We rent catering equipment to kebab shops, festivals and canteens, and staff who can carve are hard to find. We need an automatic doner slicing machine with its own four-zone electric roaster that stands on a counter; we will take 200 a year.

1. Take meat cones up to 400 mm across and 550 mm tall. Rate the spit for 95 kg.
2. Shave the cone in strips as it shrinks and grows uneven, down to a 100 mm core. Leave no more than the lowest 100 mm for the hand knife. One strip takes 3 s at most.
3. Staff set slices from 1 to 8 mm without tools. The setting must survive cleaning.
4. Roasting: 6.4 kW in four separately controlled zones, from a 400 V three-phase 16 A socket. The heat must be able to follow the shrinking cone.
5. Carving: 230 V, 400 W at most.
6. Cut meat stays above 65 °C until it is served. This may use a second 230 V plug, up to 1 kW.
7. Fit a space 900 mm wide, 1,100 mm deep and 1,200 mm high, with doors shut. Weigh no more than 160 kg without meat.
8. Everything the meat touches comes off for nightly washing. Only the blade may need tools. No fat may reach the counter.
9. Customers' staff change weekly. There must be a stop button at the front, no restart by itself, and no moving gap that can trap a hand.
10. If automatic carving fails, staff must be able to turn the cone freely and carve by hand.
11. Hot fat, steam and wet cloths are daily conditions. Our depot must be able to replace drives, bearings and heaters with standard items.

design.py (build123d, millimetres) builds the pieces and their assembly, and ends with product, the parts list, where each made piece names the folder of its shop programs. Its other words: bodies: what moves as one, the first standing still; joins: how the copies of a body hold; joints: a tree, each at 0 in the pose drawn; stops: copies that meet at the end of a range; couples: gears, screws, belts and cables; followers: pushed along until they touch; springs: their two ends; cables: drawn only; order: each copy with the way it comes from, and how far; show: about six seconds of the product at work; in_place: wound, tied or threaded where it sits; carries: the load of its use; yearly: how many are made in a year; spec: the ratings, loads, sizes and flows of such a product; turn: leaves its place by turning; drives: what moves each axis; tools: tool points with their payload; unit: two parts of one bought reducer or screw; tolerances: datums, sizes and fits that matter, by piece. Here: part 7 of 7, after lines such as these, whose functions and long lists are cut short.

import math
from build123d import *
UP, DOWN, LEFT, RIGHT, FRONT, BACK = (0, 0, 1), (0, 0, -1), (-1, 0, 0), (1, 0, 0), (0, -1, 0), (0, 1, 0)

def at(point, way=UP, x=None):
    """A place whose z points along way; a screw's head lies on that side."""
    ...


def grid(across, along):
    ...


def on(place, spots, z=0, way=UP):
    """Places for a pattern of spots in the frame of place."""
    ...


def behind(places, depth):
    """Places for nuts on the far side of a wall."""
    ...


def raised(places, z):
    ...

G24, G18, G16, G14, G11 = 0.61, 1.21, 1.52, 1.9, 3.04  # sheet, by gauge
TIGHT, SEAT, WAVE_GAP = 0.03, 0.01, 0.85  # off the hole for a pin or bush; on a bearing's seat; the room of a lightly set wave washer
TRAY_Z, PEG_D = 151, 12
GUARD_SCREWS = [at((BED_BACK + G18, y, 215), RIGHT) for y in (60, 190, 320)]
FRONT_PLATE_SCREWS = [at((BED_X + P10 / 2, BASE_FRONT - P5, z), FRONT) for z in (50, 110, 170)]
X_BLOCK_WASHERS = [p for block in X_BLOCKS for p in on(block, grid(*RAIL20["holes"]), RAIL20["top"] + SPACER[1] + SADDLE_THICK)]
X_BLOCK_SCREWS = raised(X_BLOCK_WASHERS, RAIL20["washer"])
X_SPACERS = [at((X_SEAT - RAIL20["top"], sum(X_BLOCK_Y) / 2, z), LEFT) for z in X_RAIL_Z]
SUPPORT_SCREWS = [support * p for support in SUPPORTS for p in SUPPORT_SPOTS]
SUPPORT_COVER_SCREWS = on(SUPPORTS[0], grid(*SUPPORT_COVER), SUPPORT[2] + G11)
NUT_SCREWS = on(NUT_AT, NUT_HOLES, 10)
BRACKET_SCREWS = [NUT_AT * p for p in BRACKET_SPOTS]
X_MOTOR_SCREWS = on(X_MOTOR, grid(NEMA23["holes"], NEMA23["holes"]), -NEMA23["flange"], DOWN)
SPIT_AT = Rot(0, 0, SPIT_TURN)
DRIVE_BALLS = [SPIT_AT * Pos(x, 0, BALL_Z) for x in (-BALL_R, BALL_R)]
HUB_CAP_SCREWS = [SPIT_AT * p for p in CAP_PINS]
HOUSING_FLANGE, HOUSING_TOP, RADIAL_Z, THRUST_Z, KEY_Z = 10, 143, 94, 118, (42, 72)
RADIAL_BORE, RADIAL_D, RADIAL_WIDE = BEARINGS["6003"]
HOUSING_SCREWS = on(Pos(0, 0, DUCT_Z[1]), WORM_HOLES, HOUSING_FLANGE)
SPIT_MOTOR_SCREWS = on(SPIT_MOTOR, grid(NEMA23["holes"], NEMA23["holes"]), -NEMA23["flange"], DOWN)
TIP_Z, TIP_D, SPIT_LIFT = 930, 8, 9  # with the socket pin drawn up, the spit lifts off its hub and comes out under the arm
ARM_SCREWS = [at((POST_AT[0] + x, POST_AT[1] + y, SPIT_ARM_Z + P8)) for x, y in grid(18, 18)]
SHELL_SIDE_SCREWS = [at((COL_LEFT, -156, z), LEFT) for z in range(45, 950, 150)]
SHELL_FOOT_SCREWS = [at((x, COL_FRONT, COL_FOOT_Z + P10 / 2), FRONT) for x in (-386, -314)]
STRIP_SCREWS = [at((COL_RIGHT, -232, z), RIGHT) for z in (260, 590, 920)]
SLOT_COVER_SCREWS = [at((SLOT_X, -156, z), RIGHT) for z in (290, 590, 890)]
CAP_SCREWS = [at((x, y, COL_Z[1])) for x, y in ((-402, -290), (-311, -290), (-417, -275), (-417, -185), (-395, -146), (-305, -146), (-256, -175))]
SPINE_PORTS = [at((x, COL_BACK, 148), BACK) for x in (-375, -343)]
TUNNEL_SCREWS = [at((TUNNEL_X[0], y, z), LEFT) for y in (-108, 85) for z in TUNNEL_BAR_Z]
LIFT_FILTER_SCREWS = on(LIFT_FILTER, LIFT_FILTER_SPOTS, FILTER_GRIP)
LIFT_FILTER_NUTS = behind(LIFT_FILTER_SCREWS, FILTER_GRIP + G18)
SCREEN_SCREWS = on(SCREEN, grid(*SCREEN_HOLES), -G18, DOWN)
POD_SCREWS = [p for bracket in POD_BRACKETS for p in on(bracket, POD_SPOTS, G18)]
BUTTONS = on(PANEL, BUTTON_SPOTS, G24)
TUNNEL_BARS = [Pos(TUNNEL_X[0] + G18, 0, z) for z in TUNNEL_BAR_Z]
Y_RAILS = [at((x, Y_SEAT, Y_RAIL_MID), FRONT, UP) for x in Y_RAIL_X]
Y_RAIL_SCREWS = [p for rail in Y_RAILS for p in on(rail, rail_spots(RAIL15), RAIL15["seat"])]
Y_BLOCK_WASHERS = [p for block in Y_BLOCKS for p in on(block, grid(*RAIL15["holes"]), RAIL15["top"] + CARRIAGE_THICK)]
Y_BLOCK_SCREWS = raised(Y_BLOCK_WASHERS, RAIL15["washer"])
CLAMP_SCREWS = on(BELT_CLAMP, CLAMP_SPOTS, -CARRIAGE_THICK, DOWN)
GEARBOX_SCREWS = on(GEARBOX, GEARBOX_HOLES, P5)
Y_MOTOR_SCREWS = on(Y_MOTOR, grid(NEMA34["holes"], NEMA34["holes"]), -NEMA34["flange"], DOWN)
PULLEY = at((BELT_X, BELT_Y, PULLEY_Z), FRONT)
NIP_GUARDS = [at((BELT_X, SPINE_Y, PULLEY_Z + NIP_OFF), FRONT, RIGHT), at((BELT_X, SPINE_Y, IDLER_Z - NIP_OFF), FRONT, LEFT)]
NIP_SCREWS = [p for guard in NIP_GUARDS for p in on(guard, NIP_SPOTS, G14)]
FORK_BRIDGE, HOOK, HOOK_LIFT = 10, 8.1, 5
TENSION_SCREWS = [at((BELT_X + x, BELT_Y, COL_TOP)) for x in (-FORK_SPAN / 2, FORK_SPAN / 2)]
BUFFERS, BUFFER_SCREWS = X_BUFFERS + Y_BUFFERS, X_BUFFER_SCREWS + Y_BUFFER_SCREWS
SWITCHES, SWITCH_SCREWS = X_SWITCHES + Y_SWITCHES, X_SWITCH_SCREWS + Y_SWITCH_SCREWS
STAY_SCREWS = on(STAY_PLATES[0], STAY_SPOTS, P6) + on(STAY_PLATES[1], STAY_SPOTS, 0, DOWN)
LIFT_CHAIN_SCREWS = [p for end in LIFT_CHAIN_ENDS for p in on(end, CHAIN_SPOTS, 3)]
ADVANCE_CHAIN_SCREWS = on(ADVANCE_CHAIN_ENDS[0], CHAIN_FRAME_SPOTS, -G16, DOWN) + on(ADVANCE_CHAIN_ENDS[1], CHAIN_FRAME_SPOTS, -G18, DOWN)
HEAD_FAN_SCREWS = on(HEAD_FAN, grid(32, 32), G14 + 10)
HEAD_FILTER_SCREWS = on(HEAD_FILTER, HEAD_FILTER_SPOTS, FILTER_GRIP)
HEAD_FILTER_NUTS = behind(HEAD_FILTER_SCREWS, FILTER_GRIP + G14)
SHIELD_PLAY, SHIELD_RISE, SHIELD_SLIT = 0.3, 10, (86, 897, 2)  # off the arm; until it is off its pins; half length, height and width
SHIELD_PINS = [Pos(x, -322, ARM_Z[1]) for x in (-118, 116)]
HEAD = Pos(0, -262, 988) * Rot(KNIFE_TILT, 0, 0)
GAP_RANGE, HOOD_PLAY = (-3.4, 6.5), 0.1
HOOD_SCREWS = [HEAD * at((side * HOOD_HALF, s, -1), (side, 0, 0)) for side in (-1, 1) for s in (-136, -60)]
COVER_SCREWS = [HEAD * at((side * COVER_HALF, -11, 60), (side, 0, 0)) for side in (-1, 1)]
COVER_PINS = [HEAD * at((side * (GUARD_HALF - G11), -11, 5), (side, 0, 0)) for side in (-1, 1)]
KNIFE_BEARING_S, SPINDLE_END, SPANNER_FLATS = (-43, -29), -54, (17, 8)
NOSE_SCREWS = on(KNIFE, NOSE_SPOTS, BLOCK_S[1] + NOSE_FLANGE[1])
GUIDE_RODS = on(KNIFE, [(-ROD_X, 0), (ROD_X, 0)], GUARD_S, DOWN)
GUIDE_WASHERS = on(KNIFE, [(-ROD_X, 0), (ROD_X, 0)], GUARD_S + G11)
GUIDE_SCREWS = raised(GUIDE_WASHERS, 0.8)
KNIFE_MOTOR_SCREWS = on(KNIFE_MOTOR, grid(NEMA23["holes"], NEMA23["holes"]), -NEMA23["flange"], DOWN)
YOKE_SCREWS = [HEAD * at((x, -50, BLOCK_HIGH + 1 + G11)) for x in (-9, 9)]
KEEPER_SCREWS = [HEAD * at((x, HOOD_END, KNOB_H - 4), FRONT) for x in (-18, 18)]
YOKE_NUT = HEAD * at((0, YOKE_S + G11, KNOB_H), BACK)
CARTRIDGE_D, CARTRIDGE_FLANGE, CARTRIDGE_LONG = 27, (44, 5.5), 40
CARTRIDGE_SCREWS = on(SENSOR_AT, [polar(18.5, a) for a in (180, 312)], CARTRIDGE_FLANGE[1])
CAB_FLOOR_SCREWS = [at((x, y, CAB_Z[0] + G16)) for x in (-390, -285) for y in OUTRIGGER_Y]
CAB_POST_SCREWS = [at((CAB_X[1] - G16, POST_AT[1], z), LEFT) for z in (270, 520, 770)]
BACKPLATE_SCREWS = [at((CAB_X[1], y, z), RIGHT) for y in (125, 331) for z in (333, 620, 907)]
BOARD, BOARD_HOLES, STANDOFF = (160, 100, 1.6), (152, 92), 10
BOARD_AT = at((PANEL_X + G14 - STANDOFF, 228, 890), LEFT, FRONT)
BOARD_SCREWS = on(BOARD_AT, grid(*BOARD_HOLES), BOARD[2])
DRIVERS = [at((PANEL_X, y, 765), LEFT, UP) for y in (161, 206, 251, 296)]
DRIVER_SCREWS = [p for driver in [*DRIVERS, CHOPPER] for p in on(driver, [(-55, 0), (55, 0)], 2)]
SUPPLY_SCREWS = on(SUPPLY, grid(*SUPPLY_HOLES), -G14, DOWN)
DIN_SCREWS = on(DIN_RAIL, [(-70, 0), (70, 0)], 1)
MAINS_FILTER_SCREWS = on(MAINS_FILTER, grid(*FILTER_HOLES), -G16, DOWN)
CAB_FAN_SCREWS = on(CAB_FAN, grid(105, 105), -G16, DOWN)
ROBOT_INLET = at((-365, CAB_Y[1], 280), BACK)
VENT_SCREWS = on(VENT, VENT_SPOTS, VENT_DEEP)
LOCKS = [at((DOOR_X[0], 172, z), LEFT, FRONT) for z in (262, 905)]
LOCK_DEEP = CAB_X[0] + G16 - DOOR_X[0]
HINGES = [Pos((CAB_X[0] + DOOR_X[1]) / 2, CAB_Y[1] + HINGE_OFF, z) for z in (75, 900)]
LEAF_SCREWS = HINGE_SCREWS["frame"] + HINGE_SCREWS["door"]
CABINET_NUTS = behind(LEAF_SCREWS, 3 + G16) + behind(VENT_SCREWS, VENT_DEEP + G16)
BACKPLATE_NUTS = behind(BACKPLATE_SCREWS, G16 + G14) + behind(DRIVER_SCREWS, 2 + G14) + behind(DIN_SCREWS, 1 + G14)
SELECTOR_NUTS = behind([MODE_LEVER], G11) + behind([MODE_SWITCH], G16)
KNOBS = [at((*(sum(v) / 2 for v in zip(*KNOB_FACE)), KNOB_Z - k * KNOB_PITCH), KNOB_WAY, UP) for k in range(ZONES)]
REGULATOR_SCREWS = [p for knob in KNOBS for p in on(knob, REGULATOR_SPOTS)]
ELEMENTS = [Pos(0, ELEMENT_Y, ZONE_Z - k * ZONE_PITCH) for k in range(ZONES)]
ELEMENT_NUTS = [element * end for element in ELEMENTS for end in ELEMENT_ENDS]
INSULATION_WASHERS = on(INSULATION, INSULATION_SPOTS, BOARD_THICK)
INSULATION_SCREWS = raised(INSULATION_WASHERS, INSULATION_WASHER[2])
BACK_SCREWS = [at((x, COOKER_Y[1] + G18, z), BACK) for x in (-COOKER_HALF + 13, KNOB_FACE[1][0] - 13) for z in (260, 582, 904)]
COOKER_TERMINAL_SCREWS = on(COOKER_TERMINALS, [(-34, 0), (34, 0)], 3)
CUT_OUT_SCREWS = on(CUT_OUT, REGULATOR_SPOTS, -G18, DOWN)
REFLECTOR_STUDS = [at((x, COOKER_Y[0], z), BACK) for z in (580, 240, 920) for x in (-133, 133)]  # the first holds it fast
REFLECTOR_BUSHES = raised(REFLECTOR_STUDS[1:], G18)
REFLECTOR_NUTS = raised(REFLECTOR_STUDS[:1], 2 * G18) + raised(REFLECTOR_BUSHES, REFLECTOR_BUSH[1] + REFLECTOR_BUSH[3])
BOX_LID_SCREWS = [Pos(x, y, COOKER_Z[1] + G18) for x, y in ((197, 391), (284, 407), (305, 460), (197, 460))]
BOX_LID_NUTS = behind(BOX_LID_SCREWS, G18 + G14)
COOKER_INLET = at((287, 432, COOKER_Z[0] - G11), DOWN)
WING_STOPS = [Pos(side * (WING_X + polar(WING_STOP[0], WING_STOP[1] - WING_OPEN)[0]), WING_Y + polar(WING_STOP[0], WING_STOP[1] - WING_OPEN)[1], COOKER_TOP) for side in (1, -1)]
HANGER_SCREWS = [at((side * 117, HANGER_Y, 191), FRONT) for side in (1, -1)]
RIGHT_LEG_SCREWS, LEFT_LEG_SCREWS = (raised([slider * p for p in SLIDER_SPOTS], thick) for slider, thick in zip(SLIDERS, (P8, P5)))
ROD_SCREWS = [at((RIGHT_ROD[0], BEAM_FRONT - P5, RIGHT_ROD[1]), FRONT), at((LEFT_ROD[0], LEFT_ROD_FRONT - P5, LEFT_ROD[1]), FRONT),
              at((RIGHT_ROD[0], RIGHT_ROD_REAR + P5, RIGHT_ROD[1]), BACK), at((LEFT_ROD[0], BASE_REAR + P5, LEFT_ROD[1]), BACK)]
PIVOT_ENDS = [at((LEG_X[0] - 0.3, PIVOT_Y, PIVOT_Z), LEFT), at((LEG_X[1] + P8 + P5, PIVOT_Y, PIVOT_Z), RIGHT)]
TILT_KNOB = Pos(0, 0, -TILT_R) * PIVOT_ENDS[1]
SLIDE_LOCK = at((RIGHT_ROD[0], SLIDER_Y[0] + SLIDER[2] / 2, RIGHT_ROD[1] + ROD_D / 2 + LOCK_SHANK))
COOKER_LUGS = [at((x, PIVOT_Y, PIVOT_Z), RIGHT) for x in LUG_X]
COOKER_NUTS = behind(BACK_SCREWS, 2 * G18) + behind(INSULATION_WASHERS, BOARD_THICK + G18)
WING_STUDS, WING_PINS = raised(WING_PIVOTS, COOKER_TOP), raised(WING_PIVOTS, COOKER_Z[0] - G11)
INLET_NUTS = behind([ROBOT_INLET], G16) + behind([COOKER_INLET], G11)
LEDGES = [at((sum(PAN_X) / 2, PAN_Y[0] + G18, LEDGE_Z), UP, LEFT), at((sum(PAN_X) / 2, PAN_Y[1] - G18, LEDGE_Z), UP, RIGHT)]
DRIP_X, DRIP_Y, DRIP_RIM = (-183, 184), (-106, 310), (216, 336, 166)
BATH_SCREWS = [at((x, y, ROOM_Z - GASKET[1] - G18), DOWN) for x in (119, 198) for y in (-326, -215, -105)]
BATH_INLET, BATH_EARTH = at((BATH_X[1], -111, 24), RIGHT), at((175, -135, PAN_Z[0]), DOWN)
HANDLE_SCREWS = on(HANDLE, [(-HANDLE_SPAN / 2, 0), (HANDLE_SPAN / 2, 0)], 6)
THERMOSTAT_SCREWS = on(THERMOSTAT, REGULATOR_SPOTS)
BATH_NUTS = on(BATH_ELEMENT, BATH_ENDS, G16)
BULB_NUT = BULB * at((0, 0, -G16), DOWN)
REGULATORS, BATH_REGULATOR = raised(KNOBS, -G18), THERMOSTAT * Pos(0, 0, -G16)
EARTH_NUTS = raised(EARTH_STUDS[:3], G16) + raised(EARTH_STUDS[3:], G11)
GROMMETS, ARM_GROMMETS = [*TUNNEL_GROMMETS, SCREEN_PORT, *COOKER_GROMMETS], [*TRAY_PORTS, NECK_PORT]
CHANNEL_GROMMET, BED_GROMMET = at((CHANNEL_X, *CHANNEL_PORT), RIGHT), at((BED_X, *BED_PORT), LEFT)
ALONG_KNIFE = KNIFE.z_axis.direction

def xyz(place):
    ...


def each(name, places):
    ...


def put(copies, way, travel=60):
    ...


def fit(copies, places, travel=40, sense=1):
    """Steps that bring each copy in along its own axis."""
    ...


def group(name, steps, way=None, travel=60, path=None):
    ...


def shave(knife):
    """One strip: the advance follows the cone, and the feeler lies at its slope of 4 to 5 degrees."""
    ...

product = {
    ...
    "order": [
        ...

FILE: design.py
        *group("ball screw set", [
            {"put": ["Ball screw-1", "Ball nut-1"]}, put(["Nut bracket-1"], FRONT, 100), *fit(each("Ball nut screw", NUT_SCREWS), NUT_SCREWS),
            put(["Bearing block-1"], BACK), put(["Bearing block-2"], FRONT),
            put(["Screw bearing outer-1", "Screw bearing inner-1"], BACK), put(["Screw bearing outer-2", "Screw bearing inner-2"], BACK),
            put(["Screw bearing outer-3", "Screw bearing inner-3"], FRONT), put(["Shaft lock nut-1"], BACK), put(["Bearing cover-1"], BACK), *fit(each("Bearing cover screw", SUPPORT_COVER_SCREWS), SUPPORT_COVER_SCREWS),
            put(["Coupling-1"], BACK)], LEFT, 80),
        *fit(each("Bearing block screw", SUPPORT_SCREWS), SUPPORT_SCREWS), put(["Advance motor-1", "Advance rotor-1"], BACK, 140), *fit(each("Advance motor screw", X_MOTOR_SCREWS), X_MOTOR_SCREWS, 110),
        put(["Front plate-1"], FRONT), *fit(each("Front plate screw", FRONT_PLATE_SCREWS), FRONT_PLATE_SCREWS), put(["Buffer-1"], LEFT), *fit(["Buffer screw-1"], BUFFER_SCREWS[:1]),
        # spit drive
        *fit(["Channel grommet-1"], [CHANNEL_GROMMET]), *fit(["Bed grommet-1"], [BED_GROMMET]), put(["Mode lever-1"], RIGHT), put(["Selector nut-1"], LEFT, 35),
        *group("worm drive", [{"put": ["Worm case-1", "Worm-1", "Worm wheel-1"]}, put(["Spit motor-1", "Spit rotor-1"], LEFT), *fit(each("Spit motor screw", SPIT_MOTOR_SCREWS), SPIT_MOTOR_SCREWS, 70)], DOWN, 90),
        *group("spit bearing", [
            {"put": ["Spit housing-1"]}, put(["Spit bearing outer-1", "Spit bearing inner-1"], DOWN), put(["Thrust seat-1", "Thrust washer-1"], UP), put(["Spit seal-1"], UP),
            *group("hub", [
                {"put": ["Drive hub-1"]}, put(["Hub ring-1"], DOWN, 130), put(["Cam ring-1"], DOWN, 140), put([*each("Drive ball", DRIVE_BALLS), "Centre ball-1"], UP), put(["Hub cap-1"], UP), *fit(each("Hub cap screw", HUB_CAP_SCREWS), HUB_CAP_SCREWS)], UP, 120),
            put(["Key-1"], SPIT_AT.x_axis.direction)], UP, 70),
        *fit(each("Housing screw", HOUSING_SCREWS), HOUSING_SCREWS, 90),
        # column and lift axis
        put([*each("Block spacer", X_SPACERS)], LEFT),
        *group("column", [
            {"put": ["Spine-1"]}, put(["Column foot-1"], FRONT), put(["Carriage plate-1"], RIGHT), put(["Column head-1"], UP), put(["Buffer lug-1"], FRONT), put([*each("Tunnel bar", TUNNEL_BARS)], BACK),
            put([*each("Lift rail", Y_RAILS), "Limit switch-3", "Limit switch-4"], FRONT), *fit(each("Lift rail screw", Y_RAIL_SCREWS), Y_RAIL_SCREWS), *fit(each("Switch screw", SWITCH_SCREWS)[4:], SWITCH_SCREWS[4:]),
            {"put": ["Lift block-3", "Lift block-4"], "path": [[0, 0, -785], [0, -200, 0]]}, {"put": ["Lift block-1", "Lift block-2"], "path": [[0, 0, -700], [0, -200, 0]]},
            put(["Buffer-3", "Buffer-4"], FRONT, 140), *fit(["Buffer screw-3", "Buffer screw-4"], BUFFER_SCREWS[2:]), put(["Vent plug-1"], DOWN), *fit(each("Spine grommet", SPINE_PORTS), SPINE_PORTS)], LEFT, 120),
        *fit(each("Advance block washer", X_BLOCK_WASHERS), X_BLOCK_WASHERS, 160), *fit(each("Advance block screw", X_BLOCK_SCREWS), X_BLOCK_SCREWS, 160), *fit(each("Nut bracket screw", BRACKET_SCREWS), BRACKET_SCREWS),
        *group("lift drive", [{"put": ["Planetary case-1", "Planetary input-1", "Planetary output-1"]}, put(["Lift motor-1", "Lift rotor-1"], BACK), *fit(each("Lift motor screw", Y_MOTOR_SCREWS), Y_MOTOR_SCREWS, 130)], BACK, 280),
        *fit(each("Gearbox screw", GEARBOX_SCREWS), GEARBOX_SCREWS),
        # the slack belt is laid round both wheels on the bench, and only then is the fork hooked over the idler's pin
        *group("belt set", [
            {"put": ["Idler wheel-1", "Idler hub-1"]}, put(["Idler pin-1"], FRONT), put(["Pulley-1"], FRONT), {"put": ["Belt-1"], "in_place": "wound"},
            {"put": ["Idler fork-1"], "path": [[0, 0, -HOOK_LIFT], [-50, 0, 0]]}], FRONT, 180),
        *fit(["Pulley set screw-1"], [PULLEY * at((16, 0, 14), RIGHT)], 20), put([*each("Tension nut", TENSION_SCREWS)], FRONT, 180), *fit(each("Tension screw", TENSION_SCREWS), TENSION_SCREWS),
        put([*each("Nip guard", NIP_GUARDS)], FRONT), *fit(each("Nip guard screw", NIP_SCREWS), NIP_SCREWS), put(["Belt clamp-1"], FRONT),
        # arm and head
        *group("arm", [
            {"put": ["Arm floor-1"]}, put(["Arm front wall-1"], UP), *group("back wall", [{"put": ["Arm back wall-1"]}, *fit(each("Cartridge nut", CARTRIDGE_SCREWS), behind(CARTRIDGE_SCREWS, CARTRIDGE_FLANGE[1] + G14), 20)], UP),
            *group("head tray", [{"put": ["Head tray-1"]}, *fit(each("Hood nut", HOOD_SCREWS), behind(HOOD_SCREWS, G16 + HOOD_PLAY + G14), 20), *fit(each("Head filter nut", HEAD_FILTER_NUTS), HEAD_FILTER_NUTS, 20)], UP),
            put(["Arm roof-1", "Arm end roof-1"], UP), put(["Cheek-1"], RIGHT), put([*each("Shield pin", SHIELD_PINS)], UP), put(["Head sill-1"], BACK),
            put(["Knife guard-1"], ALONG_KNIFE), put(["Neck-1"], BACK), put(["Lift plate-1"], BACK), put(["Switch flag-1"], BACK), *fit(each("Arm grommet", ARM_GROMMETS), ARM_GROMMETS, 20), *fit(each("Cover pin", COVER_PINS), COVER_PINS, 20), put(["Anchor pin-1"], RIGHT, 30),
            # a sleeve through the open cartridge backs the first bearing's inner ring as the shaft goes in; the other bearing follows, pressed on both rings
            *group("feeler bearing", [
                {"put": ["Sensor cartridge-1"]}, put(["Feeler bearing outer-2", "Feeler bearing inner-2"], RIGHT),
                put(["Feeler seal-1"], RIGHT), put(["Feeler stop pin-1"], RIGHT),
                *group("feeler shaft", [{"put": ["Feeler shaft-1"]}, put(["Feeler crank-1"], LEFT), put(["Crank pin-1"], RIGHT)], RIGHT),
                put(["Feeler bearing outer-1", "Feeler bearing inner-1"], LEFT), put(["Feeler circlip-1"], LEFT, 20), put(["Magnet-1"], LEFT), put(["Angle sensor-1"], LEFT)], RIGHT),
            *fit(each("Cartridge screw", CARTRIDGE_SCREWS), CARTRIDGE_SCREWS),
            put(["Feeler spring-1"], RIGHT, 20),
            *group("feeler", [{"put": ["Feeler bar-1"]}, put(["Driving ear-1"], LEFT), put(["Plunger ear-1"], RIGHT)], path=[[5, 0, 0], [0, 80, 0]]),
            put(["Head fan-1"], UP, 80), *fit(each("Head fan screw", HEAD_FAN_SCREWS), HEAD_FAN_SCREWS, 80), put(["Shield sensor-1"], UP), put(["Wiper-1"], ALONG_KNIFE, 20),
            put([*each("Guide rod", GUIDE_RODS)], -ALONG_KNIFE, 180),
            *group("cutting unit", [
                {"put": ["Spindle block-1"]}, put(["Guide bush-1"], -ALONG_KNIFE), put(["Guide bush-2", "Guide bush-3"], ALONG_KNIFE),
                # a sleeve through the open housing backs the front bearing's inner ring as the spindle goes in; the rear bearing follows, pressed on both rings
                *group("spindle", [
                    {"put": ["Knife housing-1"]}, put(["Knife bearing outer-2", "Knife bearing inner-2"], -ALONG_KNIFE), put(["Knife seal-1"], ALONG_KNIFE), put(["Knife spindle-1"], ALONG_KNIFE),
                    put(["Bearing spacer-1"], -ALONG_KNIFE), put(["Knife bearing outer-1", "Knife bearing inner-1"], -ALONG_KNIFE),
                    put(["Knife circlip-1"], -ALONG_KNIFE, 20), put(["Knife coupling-1"], -ALONG_KNIFE)], ALONG_KNIFE),
                *fit(each("Knife housing screw", NOSE_SCREWS), NOSE_SCREWS),
                put(["Knife motor-1", "Knife rotor-1"], -ALONG_KNIFE), *fit(each("Knife motor screw", KNIFE_MOTOR_SCREWS), KNIFE_MOTOR_SCREWS, 80),
                *group("yoke", [{"put": ["Yoke-1"]}, *fit(["Yoke nut-1"], [YOKE_NUT], 20)], HEAD.z_axis.direction), *fit(each("Yoke screw", YOKE_SCREWS), YOKE_SCREWS)], -ALONG_KNIFE, 190),
            *fit(each("Guide rod washer", GUIDE_WASHERS), GUIDE_WASHERS), *fit(each("Guide rod screw", GUIDE_SCREWS), GUIDE_SCREWS),
            put(["Blade-1"], ALONG_KNIFE), put(["Blade screw-1"], ALONG_KNIFE),
            *group("hood", [
                {"put": ["Hood-1"]}, put(["Hood end-1"], -ALONG_KNIFE), put(["Knob washer-1"], -ALONG_KNIFE), put(["Thickness knob-1"], -ALONG_KNIFE),
                *group("keeper", [{"put": ["Keeper-1"]}, *fit(each("Keeper nut", KEEPER_SCREWS), behind(KEEPER_SCREWS, G16 + G14), 20)], path=[xyz(HEAD.z_axis.direction * 14), xyz(ALONG_KNIFE * 170)]), *fit(each("Keeper screw", KEEPER_SCREWS), KEEPER_SCREWS)], -ALONG_KNIFE, 190),
            *fit(each("Hood screw", HOOD_SCREWS), HOOD_SCREWS), put(["Blade cover-1"], ALONG_KNIFE), *fit(each("Cover screw", COVER_SCREWS), COVER_SCREWS),
            put(["Head filter-1"], DOWN), *fit(each("Head filter screw", HEAD_FILTER_SCREWS), HEAD_FILTER_SCREWS),
            *group("plunger", [{"put": ["Plunger body-1"]}, put(["Plunger spring-1"], LEFT), put(["Plunger pin-1"], LEFT), put(["Ball knob-1"], RIGHT)], RIGHT)], FRONT, 200),
        {"put": ["Splash shield-1"], "path": [[0, 0, SHIELD_RISE - 0.5], [0, -48, 0], [0, 0, -260], [0, -200, 0]]},
        *fit(each("Lift block washer", Y_BLOCK_WASHERS), Y_BLOCK_WASHERS), *fit(each("Lift block screw", Y_BLOCK_SCREWS), Y_BLOCK_SCREWS), *fit(each("Belt clamp screw", CLAMP_SCREWS), CLAMP_SCREWS),
        put(["Lift chain end-2"], FRONT), *fit(each("Lift chain screw", LIFT_CHAIN_SCREWS)[2:], LIFT_CHAIN_SCREWS[2:]),
        # stay and column covers
        *group("stay", [
            {"put": ["Column stay-1"]}, put(["Stay plate-1"], DOWN), put(["Stay plate-2"], UP), put(["Chain guide-1"], RIGHT),
            put(["Lift chain end-1"], BACK), *fit(each("Lift chain screw", LIFT_CHAIN_SCREWS)[:2], LIFT_CHAIN_SCREWS[:2])], LEFT, 120),
        *fit(each("Stay screw", STAY_SCREWS), STAY_SCREWS),
        *group("tunnel", [
            {"put": ["Tunnel cover-1"]}, *fit(each("Lift filter nut", LIFT_FILTER_NUTS), LIFT_FILTER_NUTS, 20), *fit(each("Grommet", GROMMETS)[:3], GROMMETS[:3]),
            put(["Advance chain end-2"], BACK), *fit(each("Advance chain screw", ADVANCE_CHAIN_SCREWS)[2:], ADVANCE_CHAIN_SCREWS[2:])], LEFT, 130),
        *fit(each("Tunnel screw", TUNNEL_SCREWS), TUNNEL_SCREWS), put(["Lift filter-1"], BACK), *fit(each("Lift filter screw", LIFT_FILTER_SCREWS), LIFT_FILTER_SCREWS),
        *group("column shell", [
            {"put": ["Column shell-1"]}, *group("upper bracket", [{"put": ["Pod bracket-1"]}, *fit(["Pod nut-1", "Pod nut-2"], behind(POD_SCREWS, G18 + G14)[:2], 25)], FRONT), *group("lower bracket", [{"put": ["Pod bracket-2"]}, *fit(["Pod nut-3", "Pod nut-4"], behind(POD_SCREWS, G18 + G14)[2:], 25)], FRONT),
            *fit(["Grommet-4"], GROMMETS[3:4]), *group("slot strip", [{"put": ["Slot strip-1"]}, *fit(each("Strip nut", STRIP_SCREWS), behind(STRIP_SCREWS, G18 + G14), 20)], BACK), *fit(each("Strip screw", STRIP_SCREWS), STRIP_SCREWS), put(["Button panel-1", "Stop plate-1"], FRONT),
            put(["Red button-1", "Yellow button-1", "Green button-1", "Amber button-1", *each("Orange button", BUTTONS[4:]), "Stop button-1"], FRONT), *fit(each("Button nut", BUTTONS), behind(BUTTONS, G24 + G18)), put(["Stop contacts-1"], BACK)], FRONT, 200),
        *fit(each("Shell screw", SHELL_SIDE_SCREWS + SHELL_FOOT_SCREWS), SHELL_SIDE_SCREWS + SHELL_FOOT_SCREWS),
        *group("pod", [{"put": ["Pod-1"]}, put(["Screen frame-1"], FRONT), put(["Touchscreen-1"], FRONT), *fit(each("Screen screw", SCREEN_SCREWS), SCREEN_SCREWS)], FRONT), *fit(each("Pod screw", POD_SCREWS), POD_SCREWS),
        put(["Slot cover-1"], RIGHT, 8), *fit(each("Slot cover screw", SLOT_COVER_SCREWS), SLOT_COVER_SCREWS), put(["Column cap-1"], UP), *fit(each("Column cap screw", CAP_SCREWS), CAP_SCREWS),
        # cabinet
        *group("cabinet", [
            {"put": ["Cabinet shell-1"]}, put(["Cabinet top-1"], UP), put(["Cabinet floor-1"], DOWN), {"put": [*each("Cabinet nut", CABINET_NUTS)[:4]], "path": [[0, -20, 0], [-60, 0, 0]]}, put(["Earth stud-1"], BACK), *fit(["Earth nut-1"], EARTH_NUTS[:1]),
            put(["Chain bracket-1"], LEFT, 180), put(["Advance chain end-1"], BACK), *fit(each("Advance chain screw", ADVANCE_CHAIN_SCREWS)[:2], ADVANCE_CHAIN_SCREWS[:2]),
            *group("backplate", [
                {"put": ["Backplate-1"]}, *fit(each("Backplate nut", BACKPLATE_NUTS), BACKPLATE_NUTS, 25), put([*each("Standoff", on(BOARD_AT, grid(*BOARD_HOLES), -STANDOFF))], RIGHT), put(["Main board-1", *each("Stepper driver", DRIVERS[:3]), "Knife driver-1", "Brake chopper-1", "Motor supply-1", "Mounting rail-1"], LEFT),
                *fit(each("Board screw", BOARD_SCREWS), BOARD_SCREWS), *fit(each("Driver screw", DRIVER_SCREWS), DRIVER_SCREWS, 90), *fit(each("Supply screw", SUPPLY_SCREWS), SUPPLY_SCREWS), *fit(each("Mounting rail screw", DIN_SCREWS), DIN_SCREWS),
                put(["Logic supply-1"], FRONT, 100), put(["Contactor-1"], BACK, 150), put(["Safety relay-1"], BACK, 130), put(["Contactor-2"], BACK, 110), put(["Breaker-1"], BACK, 100), put(["Terminals-1"], BACK, 60)], path=[[0, 20, 0], [-220, 0, 0]]),
            *fit(each("Backplate screw", BACKPLATE_SCREWS), BACKPLATE_SCREWS), {"put": ["Mains filter-1"], "path": [[0, 30, 0], [-150, 0, 0]]}, *fit(each("Mains filter screw", MAINS_FILTER_SCREWS), MAINS_FILTER_SCREWS),
            {"put": ["Cabinet fan-1"], "path": [[0, -20, 0], [-170, 0, 0]]}, *fit(each("Cabinet fan screw", CAB_FAN_SCREWS), CAB_FAN_SCREWS), *fit(["Mains inlet-1"], [ROBOT_INLET]), *fit(["Inlet nut-1"], INLET_NUTS[:1])], path=[[-4, 0, 0], [0, 320, 0]]),
        *fit(each("Cabinet floor screw", CAB_FLOOR_SCREWS), CAB_FLOOR_SCREWS), {"put": each("Cabinet post screw", CAB_POST_SCREWS), "path": [[-40, 0, 0], [0, -30, 0], [-170, 0, 0]]},

        *group("door", [
            {"put": ["Door-1"]}, *fit(each("Cabinet nut", CABINET_NUTS)[4:], CABINET_NUTS[4:], 10), put(["Earth stud-2"], LEFT), *fit(["Earth nut-2"], EARTH_NUTS[1:2]), put(["Door filter-1"], LEFT), put(["Vent hood-1"], LEFT), *fit(each("Vent screw", VENT_SCREWS), VENT_SCREWS),
            put(["Mode switch-1"], LEFT), *fit(["Selector nut-2"], SELECTOR_NUTS[1:]), put([*each("Lock body", LOCKS), *each("Lock barrel", LOCKS)], LEFT), *fit(each("Lock nut", LOCKS), behind(LOCKS, G16)), put([*each("Lock cam", LOCKS)], RIGHT), *fit(each("Cam screw", LOCKS), behind(LOCKS, LOCK_DEEP + 3))], path=[[0, 7, 0], [-80, 0, 0]]),
        put([*each("Frame leaf", HINGES), *each("Door leaf", HINGES)], BACK), *fit(each("Hinge screw", LEAF_SCREWS), LEAF_SCREWS),
        # cooker
        *group("cooker", [
            {"put": ["Cooker front-1"]}, put(["Knob box-1"], RIGHT), *group("cooker top", [{"put": ["Cooker top-1"]}, *fit(each("Knob box nut", BOX_LID_NUTS), BOX_LID_NUTS, 20)], UP),
            put(["Cover loop-1"], FRONT), put(["Cooker floor-1"], DOWN), put([*each("Cooker lug", COOKER_LUGS)], DOWN), put(["Cross bar-1"], RIGHT, 480),
            *fit(each("Grommet", GROMMETS)[4:], GROMMETS[4:], 20), put([*each("Reflector stud", REFLECTOR_STUDS)], FRONT), *fit(each("Cooker nut", COOKER_NUTS)[:6], COOKER_NUTS[:6], 20), put([*each("Wing pin", WING_PINS)], DOWN), *fit(each("Hanger screw", HANGER_SCREWS), HANGER_SCREWS),
            put(["Cut-out-1", "Cooker terminals-1"], BACK, 90), *fit(each("Cut-out screw", CUT_OUT_SCREWS), CUT_OUT_SCREWS), *fit(each("Terminal screw", COOKER_TERMINAL_SCREWS), COOKER_TERMINAL_SCREWS), put(["Earth stud-4"], DOWN), *fit(["Earth nut-4"], EARTH_NUTS[3:]), *fit(["Cooker inlet-1"], [COOKER_INLET]), *fit(["Inlet nut-2"], INLET_NUTS[1:]),
            *({"put": [f"Regulator-{k + 1}", f"Regulator shaft-{k + 1}"], "path": [xyz(knob.z_axis.direction * -18), [0, 110, 0]]} for k, knob in enumerate(KNOBS)),
            *fit(each("Regulator screw", REGULATOR_SCREWS), REGULATOR_SCREWS), *fit(each("Zone knob", REGULATORS), REGULATORS),
            *group("heater", [
                {"put": ["Reflector-1"]}, put(["Element comb-1"], FRONT), *fit(each("Cooker nut", COOKER_NUTS)[6:], COOKER_NUTS[6:], 20), put([*each("Element", ELEMENTS)], FRONT, 80), *fit(each("Element nut", ELEMENT_NUTS), ELEMENT_NUTS),
                put(["Insulation-1"], BACK), *fit(each("Insulation washer", INSULATION_WASHERS), INSULATION_WASHERS), *fit(each("Insulation screw", INSULATION_SCREWS), INSULATION_SCREWS)], BACK, 130),
            *fit(each("Reflector bush", REFLECTOR_BUSHES), REFLECTOR_BUSHES, 110), *fit(each("Reflector nut", REFLECTOR_NUTS), REFLECTOR_NUTS, 110), put(["Cooker back-1"], BACK), *fit(each("Back screw", BACK_SCREWS), BACK_SCREWS),
            put(["Knob box lid-1"], UP), *fit(each("Knob box screw", BOX_LID_SCREWS), BOX_LID_SCREWS),
            put([*each("Wing stud", WING_STUDS), *each("Wing stop pin", WING_STOPS)], DOWN, 20), {"put": ["Right wing-1", "Left wing-1"], "path": [[0, 0, 12], [0, -150, 0]]}, *fit(each("Wing washer", WING_STUDS), raised(WING_STUDS, G14 + G18)), *fit(each("Wing nut", WING_STUDS), raised(WING_STUDS, G14 + G18 + WAVE_GAP)),
            *group("right carriage", [
                {"put": ["Slider-1"]}, put(["Slider bush-1"], FRONT), put(["Slider bush-2"], BACK), put(["Right leg-1"], RIGHT), *fit(each("Right leg screw", RIGHT_LEG_SCREWS), RIGHT_LEG_SCREWS), put(["Long rod-1"], FRONT, 490), *fit(["Slide lock-1"], [SLIDE_LOCK])], RIGHT, 20),
            *group("left carriage", [
                {"put": ["Slider-2"]}, put(["Slider bush-3"], BACK), put(["Slider bush-4"], FRONT), put(["Left leg-1"], RIGHT), *fit(each("Left leg screw", LEFT_LEG_SCREWS), LEFT_LEG_SCREWS), put(["Short rod-1"], FRONT, 240)], LEFT),
            put(["Tilt crank-1"], RIGHT, 15), put(["Tilt washer-1"], RIGHT), put(["Tilt spring-1"], RIGHT), put(["Tilt stop-1"], RIGHT), *fit(["Tilt knob-1"], [TILT_KNOB]),
            *fit(each("Pivot washer", PIVOT_ENDS), PIVOT_ENDS, 15), *fit(each("Pivot screw", PIVOT_ENDS), raised(PIVOT_ENDS, 3), 18)], path=[[0, 0, 32], [0, 520, 0]]),
        *fit(each("Rod screw", ROD_SCREWS), ROD_SCREWS),
        # bath, trays and spit
        *group("bath", [
            {"put": ["Bath case-1"]}, *fit(each("Handle nut", HANDLE_SCREWS), behind(HANDLE_SCREWS, 6 + G16), 20), put(["Earth stud-3"], UP), *group("tank", [{"put": ["Bath tank-1"]}, put(["Bath tank end-1"], LEFT), put(["Bath bulkhead-1"], RIGHT)], DOWN),
            put(["Drain pipe-1"], RIGHT, 100), put(["Bath frame-1"], DOWN), put(["Pan guide-1"], UP), *fit(["Earth nut-3"], EARTH_NUTS[2:3]),
            {"put": ["Thermostat bulb-1"], "path": [[66, 0, 0], [0, 0, -50]]}, *fit(["Bath nut-3"], [BULB_NUT], 50),
            {"put": ["Bath element-1"], "path": [[-29, 0, 0], [0, 0, 70]]}, *fit(each("Bath nut", BATH_NUTS), BATH_NUTS, 25),
            {"put": ["Thermostat-1", "Thermostat shaft-1"], "path": [[-32, 0, 0], [0, 7, 0], [0, 0, -70]]}, put(["Thermostat seal-1"], RIGHT, 20),
            *fit(each("Thermostat screw", THERMOSTAT_SCREWS), THERMOSTAT_SCREWS), *fit(["Bath knob-1"], [BATH_REGULATOR]), put(["Handle-1"], RIGHT), *fit(each("Handle screw", HANDLE_SCREWS), HANDLE_SCREWS, 60), *fit(["Bath inlet-1"], [BATH_INLET]), {"put": ["Bath inlet nut-1"], "path": [[-28, 0, 0], [0, -50, 0], [0, 0, -60]]},
            put(["Tap body-1", "Tap plug-1"], RIGHT), put(["Bath gasket-1"], DOWN), put(["Bath cover-1"], DOWN), *fit(each("Bath screw", BATH_SCREWS), BATH_SCREWS)], RIGHT, 440),
        put(["Rail guard-1"], FRONT, 680), *fit(each("Guard screw", GUARD_SCREWS), GUARD_SCREWS),
        {"group": "drip tray", "steps": [{"put": ["Drip tray-1"]}, put(["Tray collar-1"], UP)]},
        {"put": ["@drip tray"], "turn": {"at": [DRIP_X[0], 0, TRAY_Z + 12], "axis": FRONT, "angle": 10}, "path": [[0, -760, 0]]},
        *group("pan", [{"put": ["Pan-1"]}, put(["Pan knob-1"], FRONT), put(["Pan lug-1"], LEFT), put([*each("Ledge", LEDGES)], UP), {"put": ["Sieve-1"], "path": [[0, 0, 130]]}, put(["Left lid-1", "Right lid-1"], UP)], FRONT, 450),
        *group("spit arm", [{"put": ["Spit arm-1"]}, put(["Socket sleeve-1"], UP)], UP), *fit(each("Spit arm screw", ARM_SCREWS), ARM_SCREWS),
        *group("spit", [{"put": ["Spit foot-1"]}, put(["Spit bar-1"], UP), put(["Spit tip-1"], UP), put(["Meat plate-1"], UP, 700), put(["Meat-1"], UP, 700)], path=[[0, 0, SPIT_LIFT], [0, 15, 0], [600, 0, 0]]),
        *group("socket", [{"put": ["Socket pin-1"]}, put(["Tip bush-1"], DOWN)], UP, 90), put(["Wing screw-1"], RIGHT, 40),
    ],
    # The head comes in until the feeler touches, presses it flat on the meat, and shaves a strip down the cone; it backs off, rises while the spit turns on, and shaves the next.
    "show": [
        {"move": {"advance": 123, "lift": -180, "knife": 1440}, "seconds": 2.1},
        *shave(1440),
        {"move": {"advance": 146, "feeler": 0, "knife": 3060}, "seconds": 0.2},
        {"move": {"advance": 118, "lift": -400, "knife": 3420}, "seconds": 0.5},
        {"move": {"advance": 123, "lift": -180, "spit": 30, "knife": 4320}, "seconds": 1},
        *shave(4320),
    ],
    "tolerances": {name: {"features": [{"at": [0, 0, z], "d": d, "size": "js6" if shaft else "JS6"}]} for name, d, z, shaft in (  # bearing seats
        ("Drive hub", RADIAL_BORE + SEAT, RADIAL_Z + 6, True), ("Spit housing", RADIAL_D - SEAT, RADIAL_Z + 6, False), ("Knife spindle", 15 + SEAT, KNIFE_BEARING_S[1], True),
        ("Knife housing", 32 - SEAT, KNIFE_BEARING_S[1], False), ("Feeler shaft", 8 + SEAT / 2, -2, True), ("Sensor cartridge", 22 - SEAT, -2, False), ("Bearing block", 28 - SEAT, 10, False))},
    "carries": [{"on": ["Meat plate-1"], "newtons": 930}],
    # Volts and watts are the robot's; the cooker (400 V, 6.4 kW) and the bath (230 V, 640 W) have their own supplies
    "spec": {"grams": 123000, "size": [None, 920, 1090], "volts": 230, "watts": 400, "hot": {**{element: 750 for element in [*each("Element", ELEMENTS)]}, "Bath element-1": 100}},
}
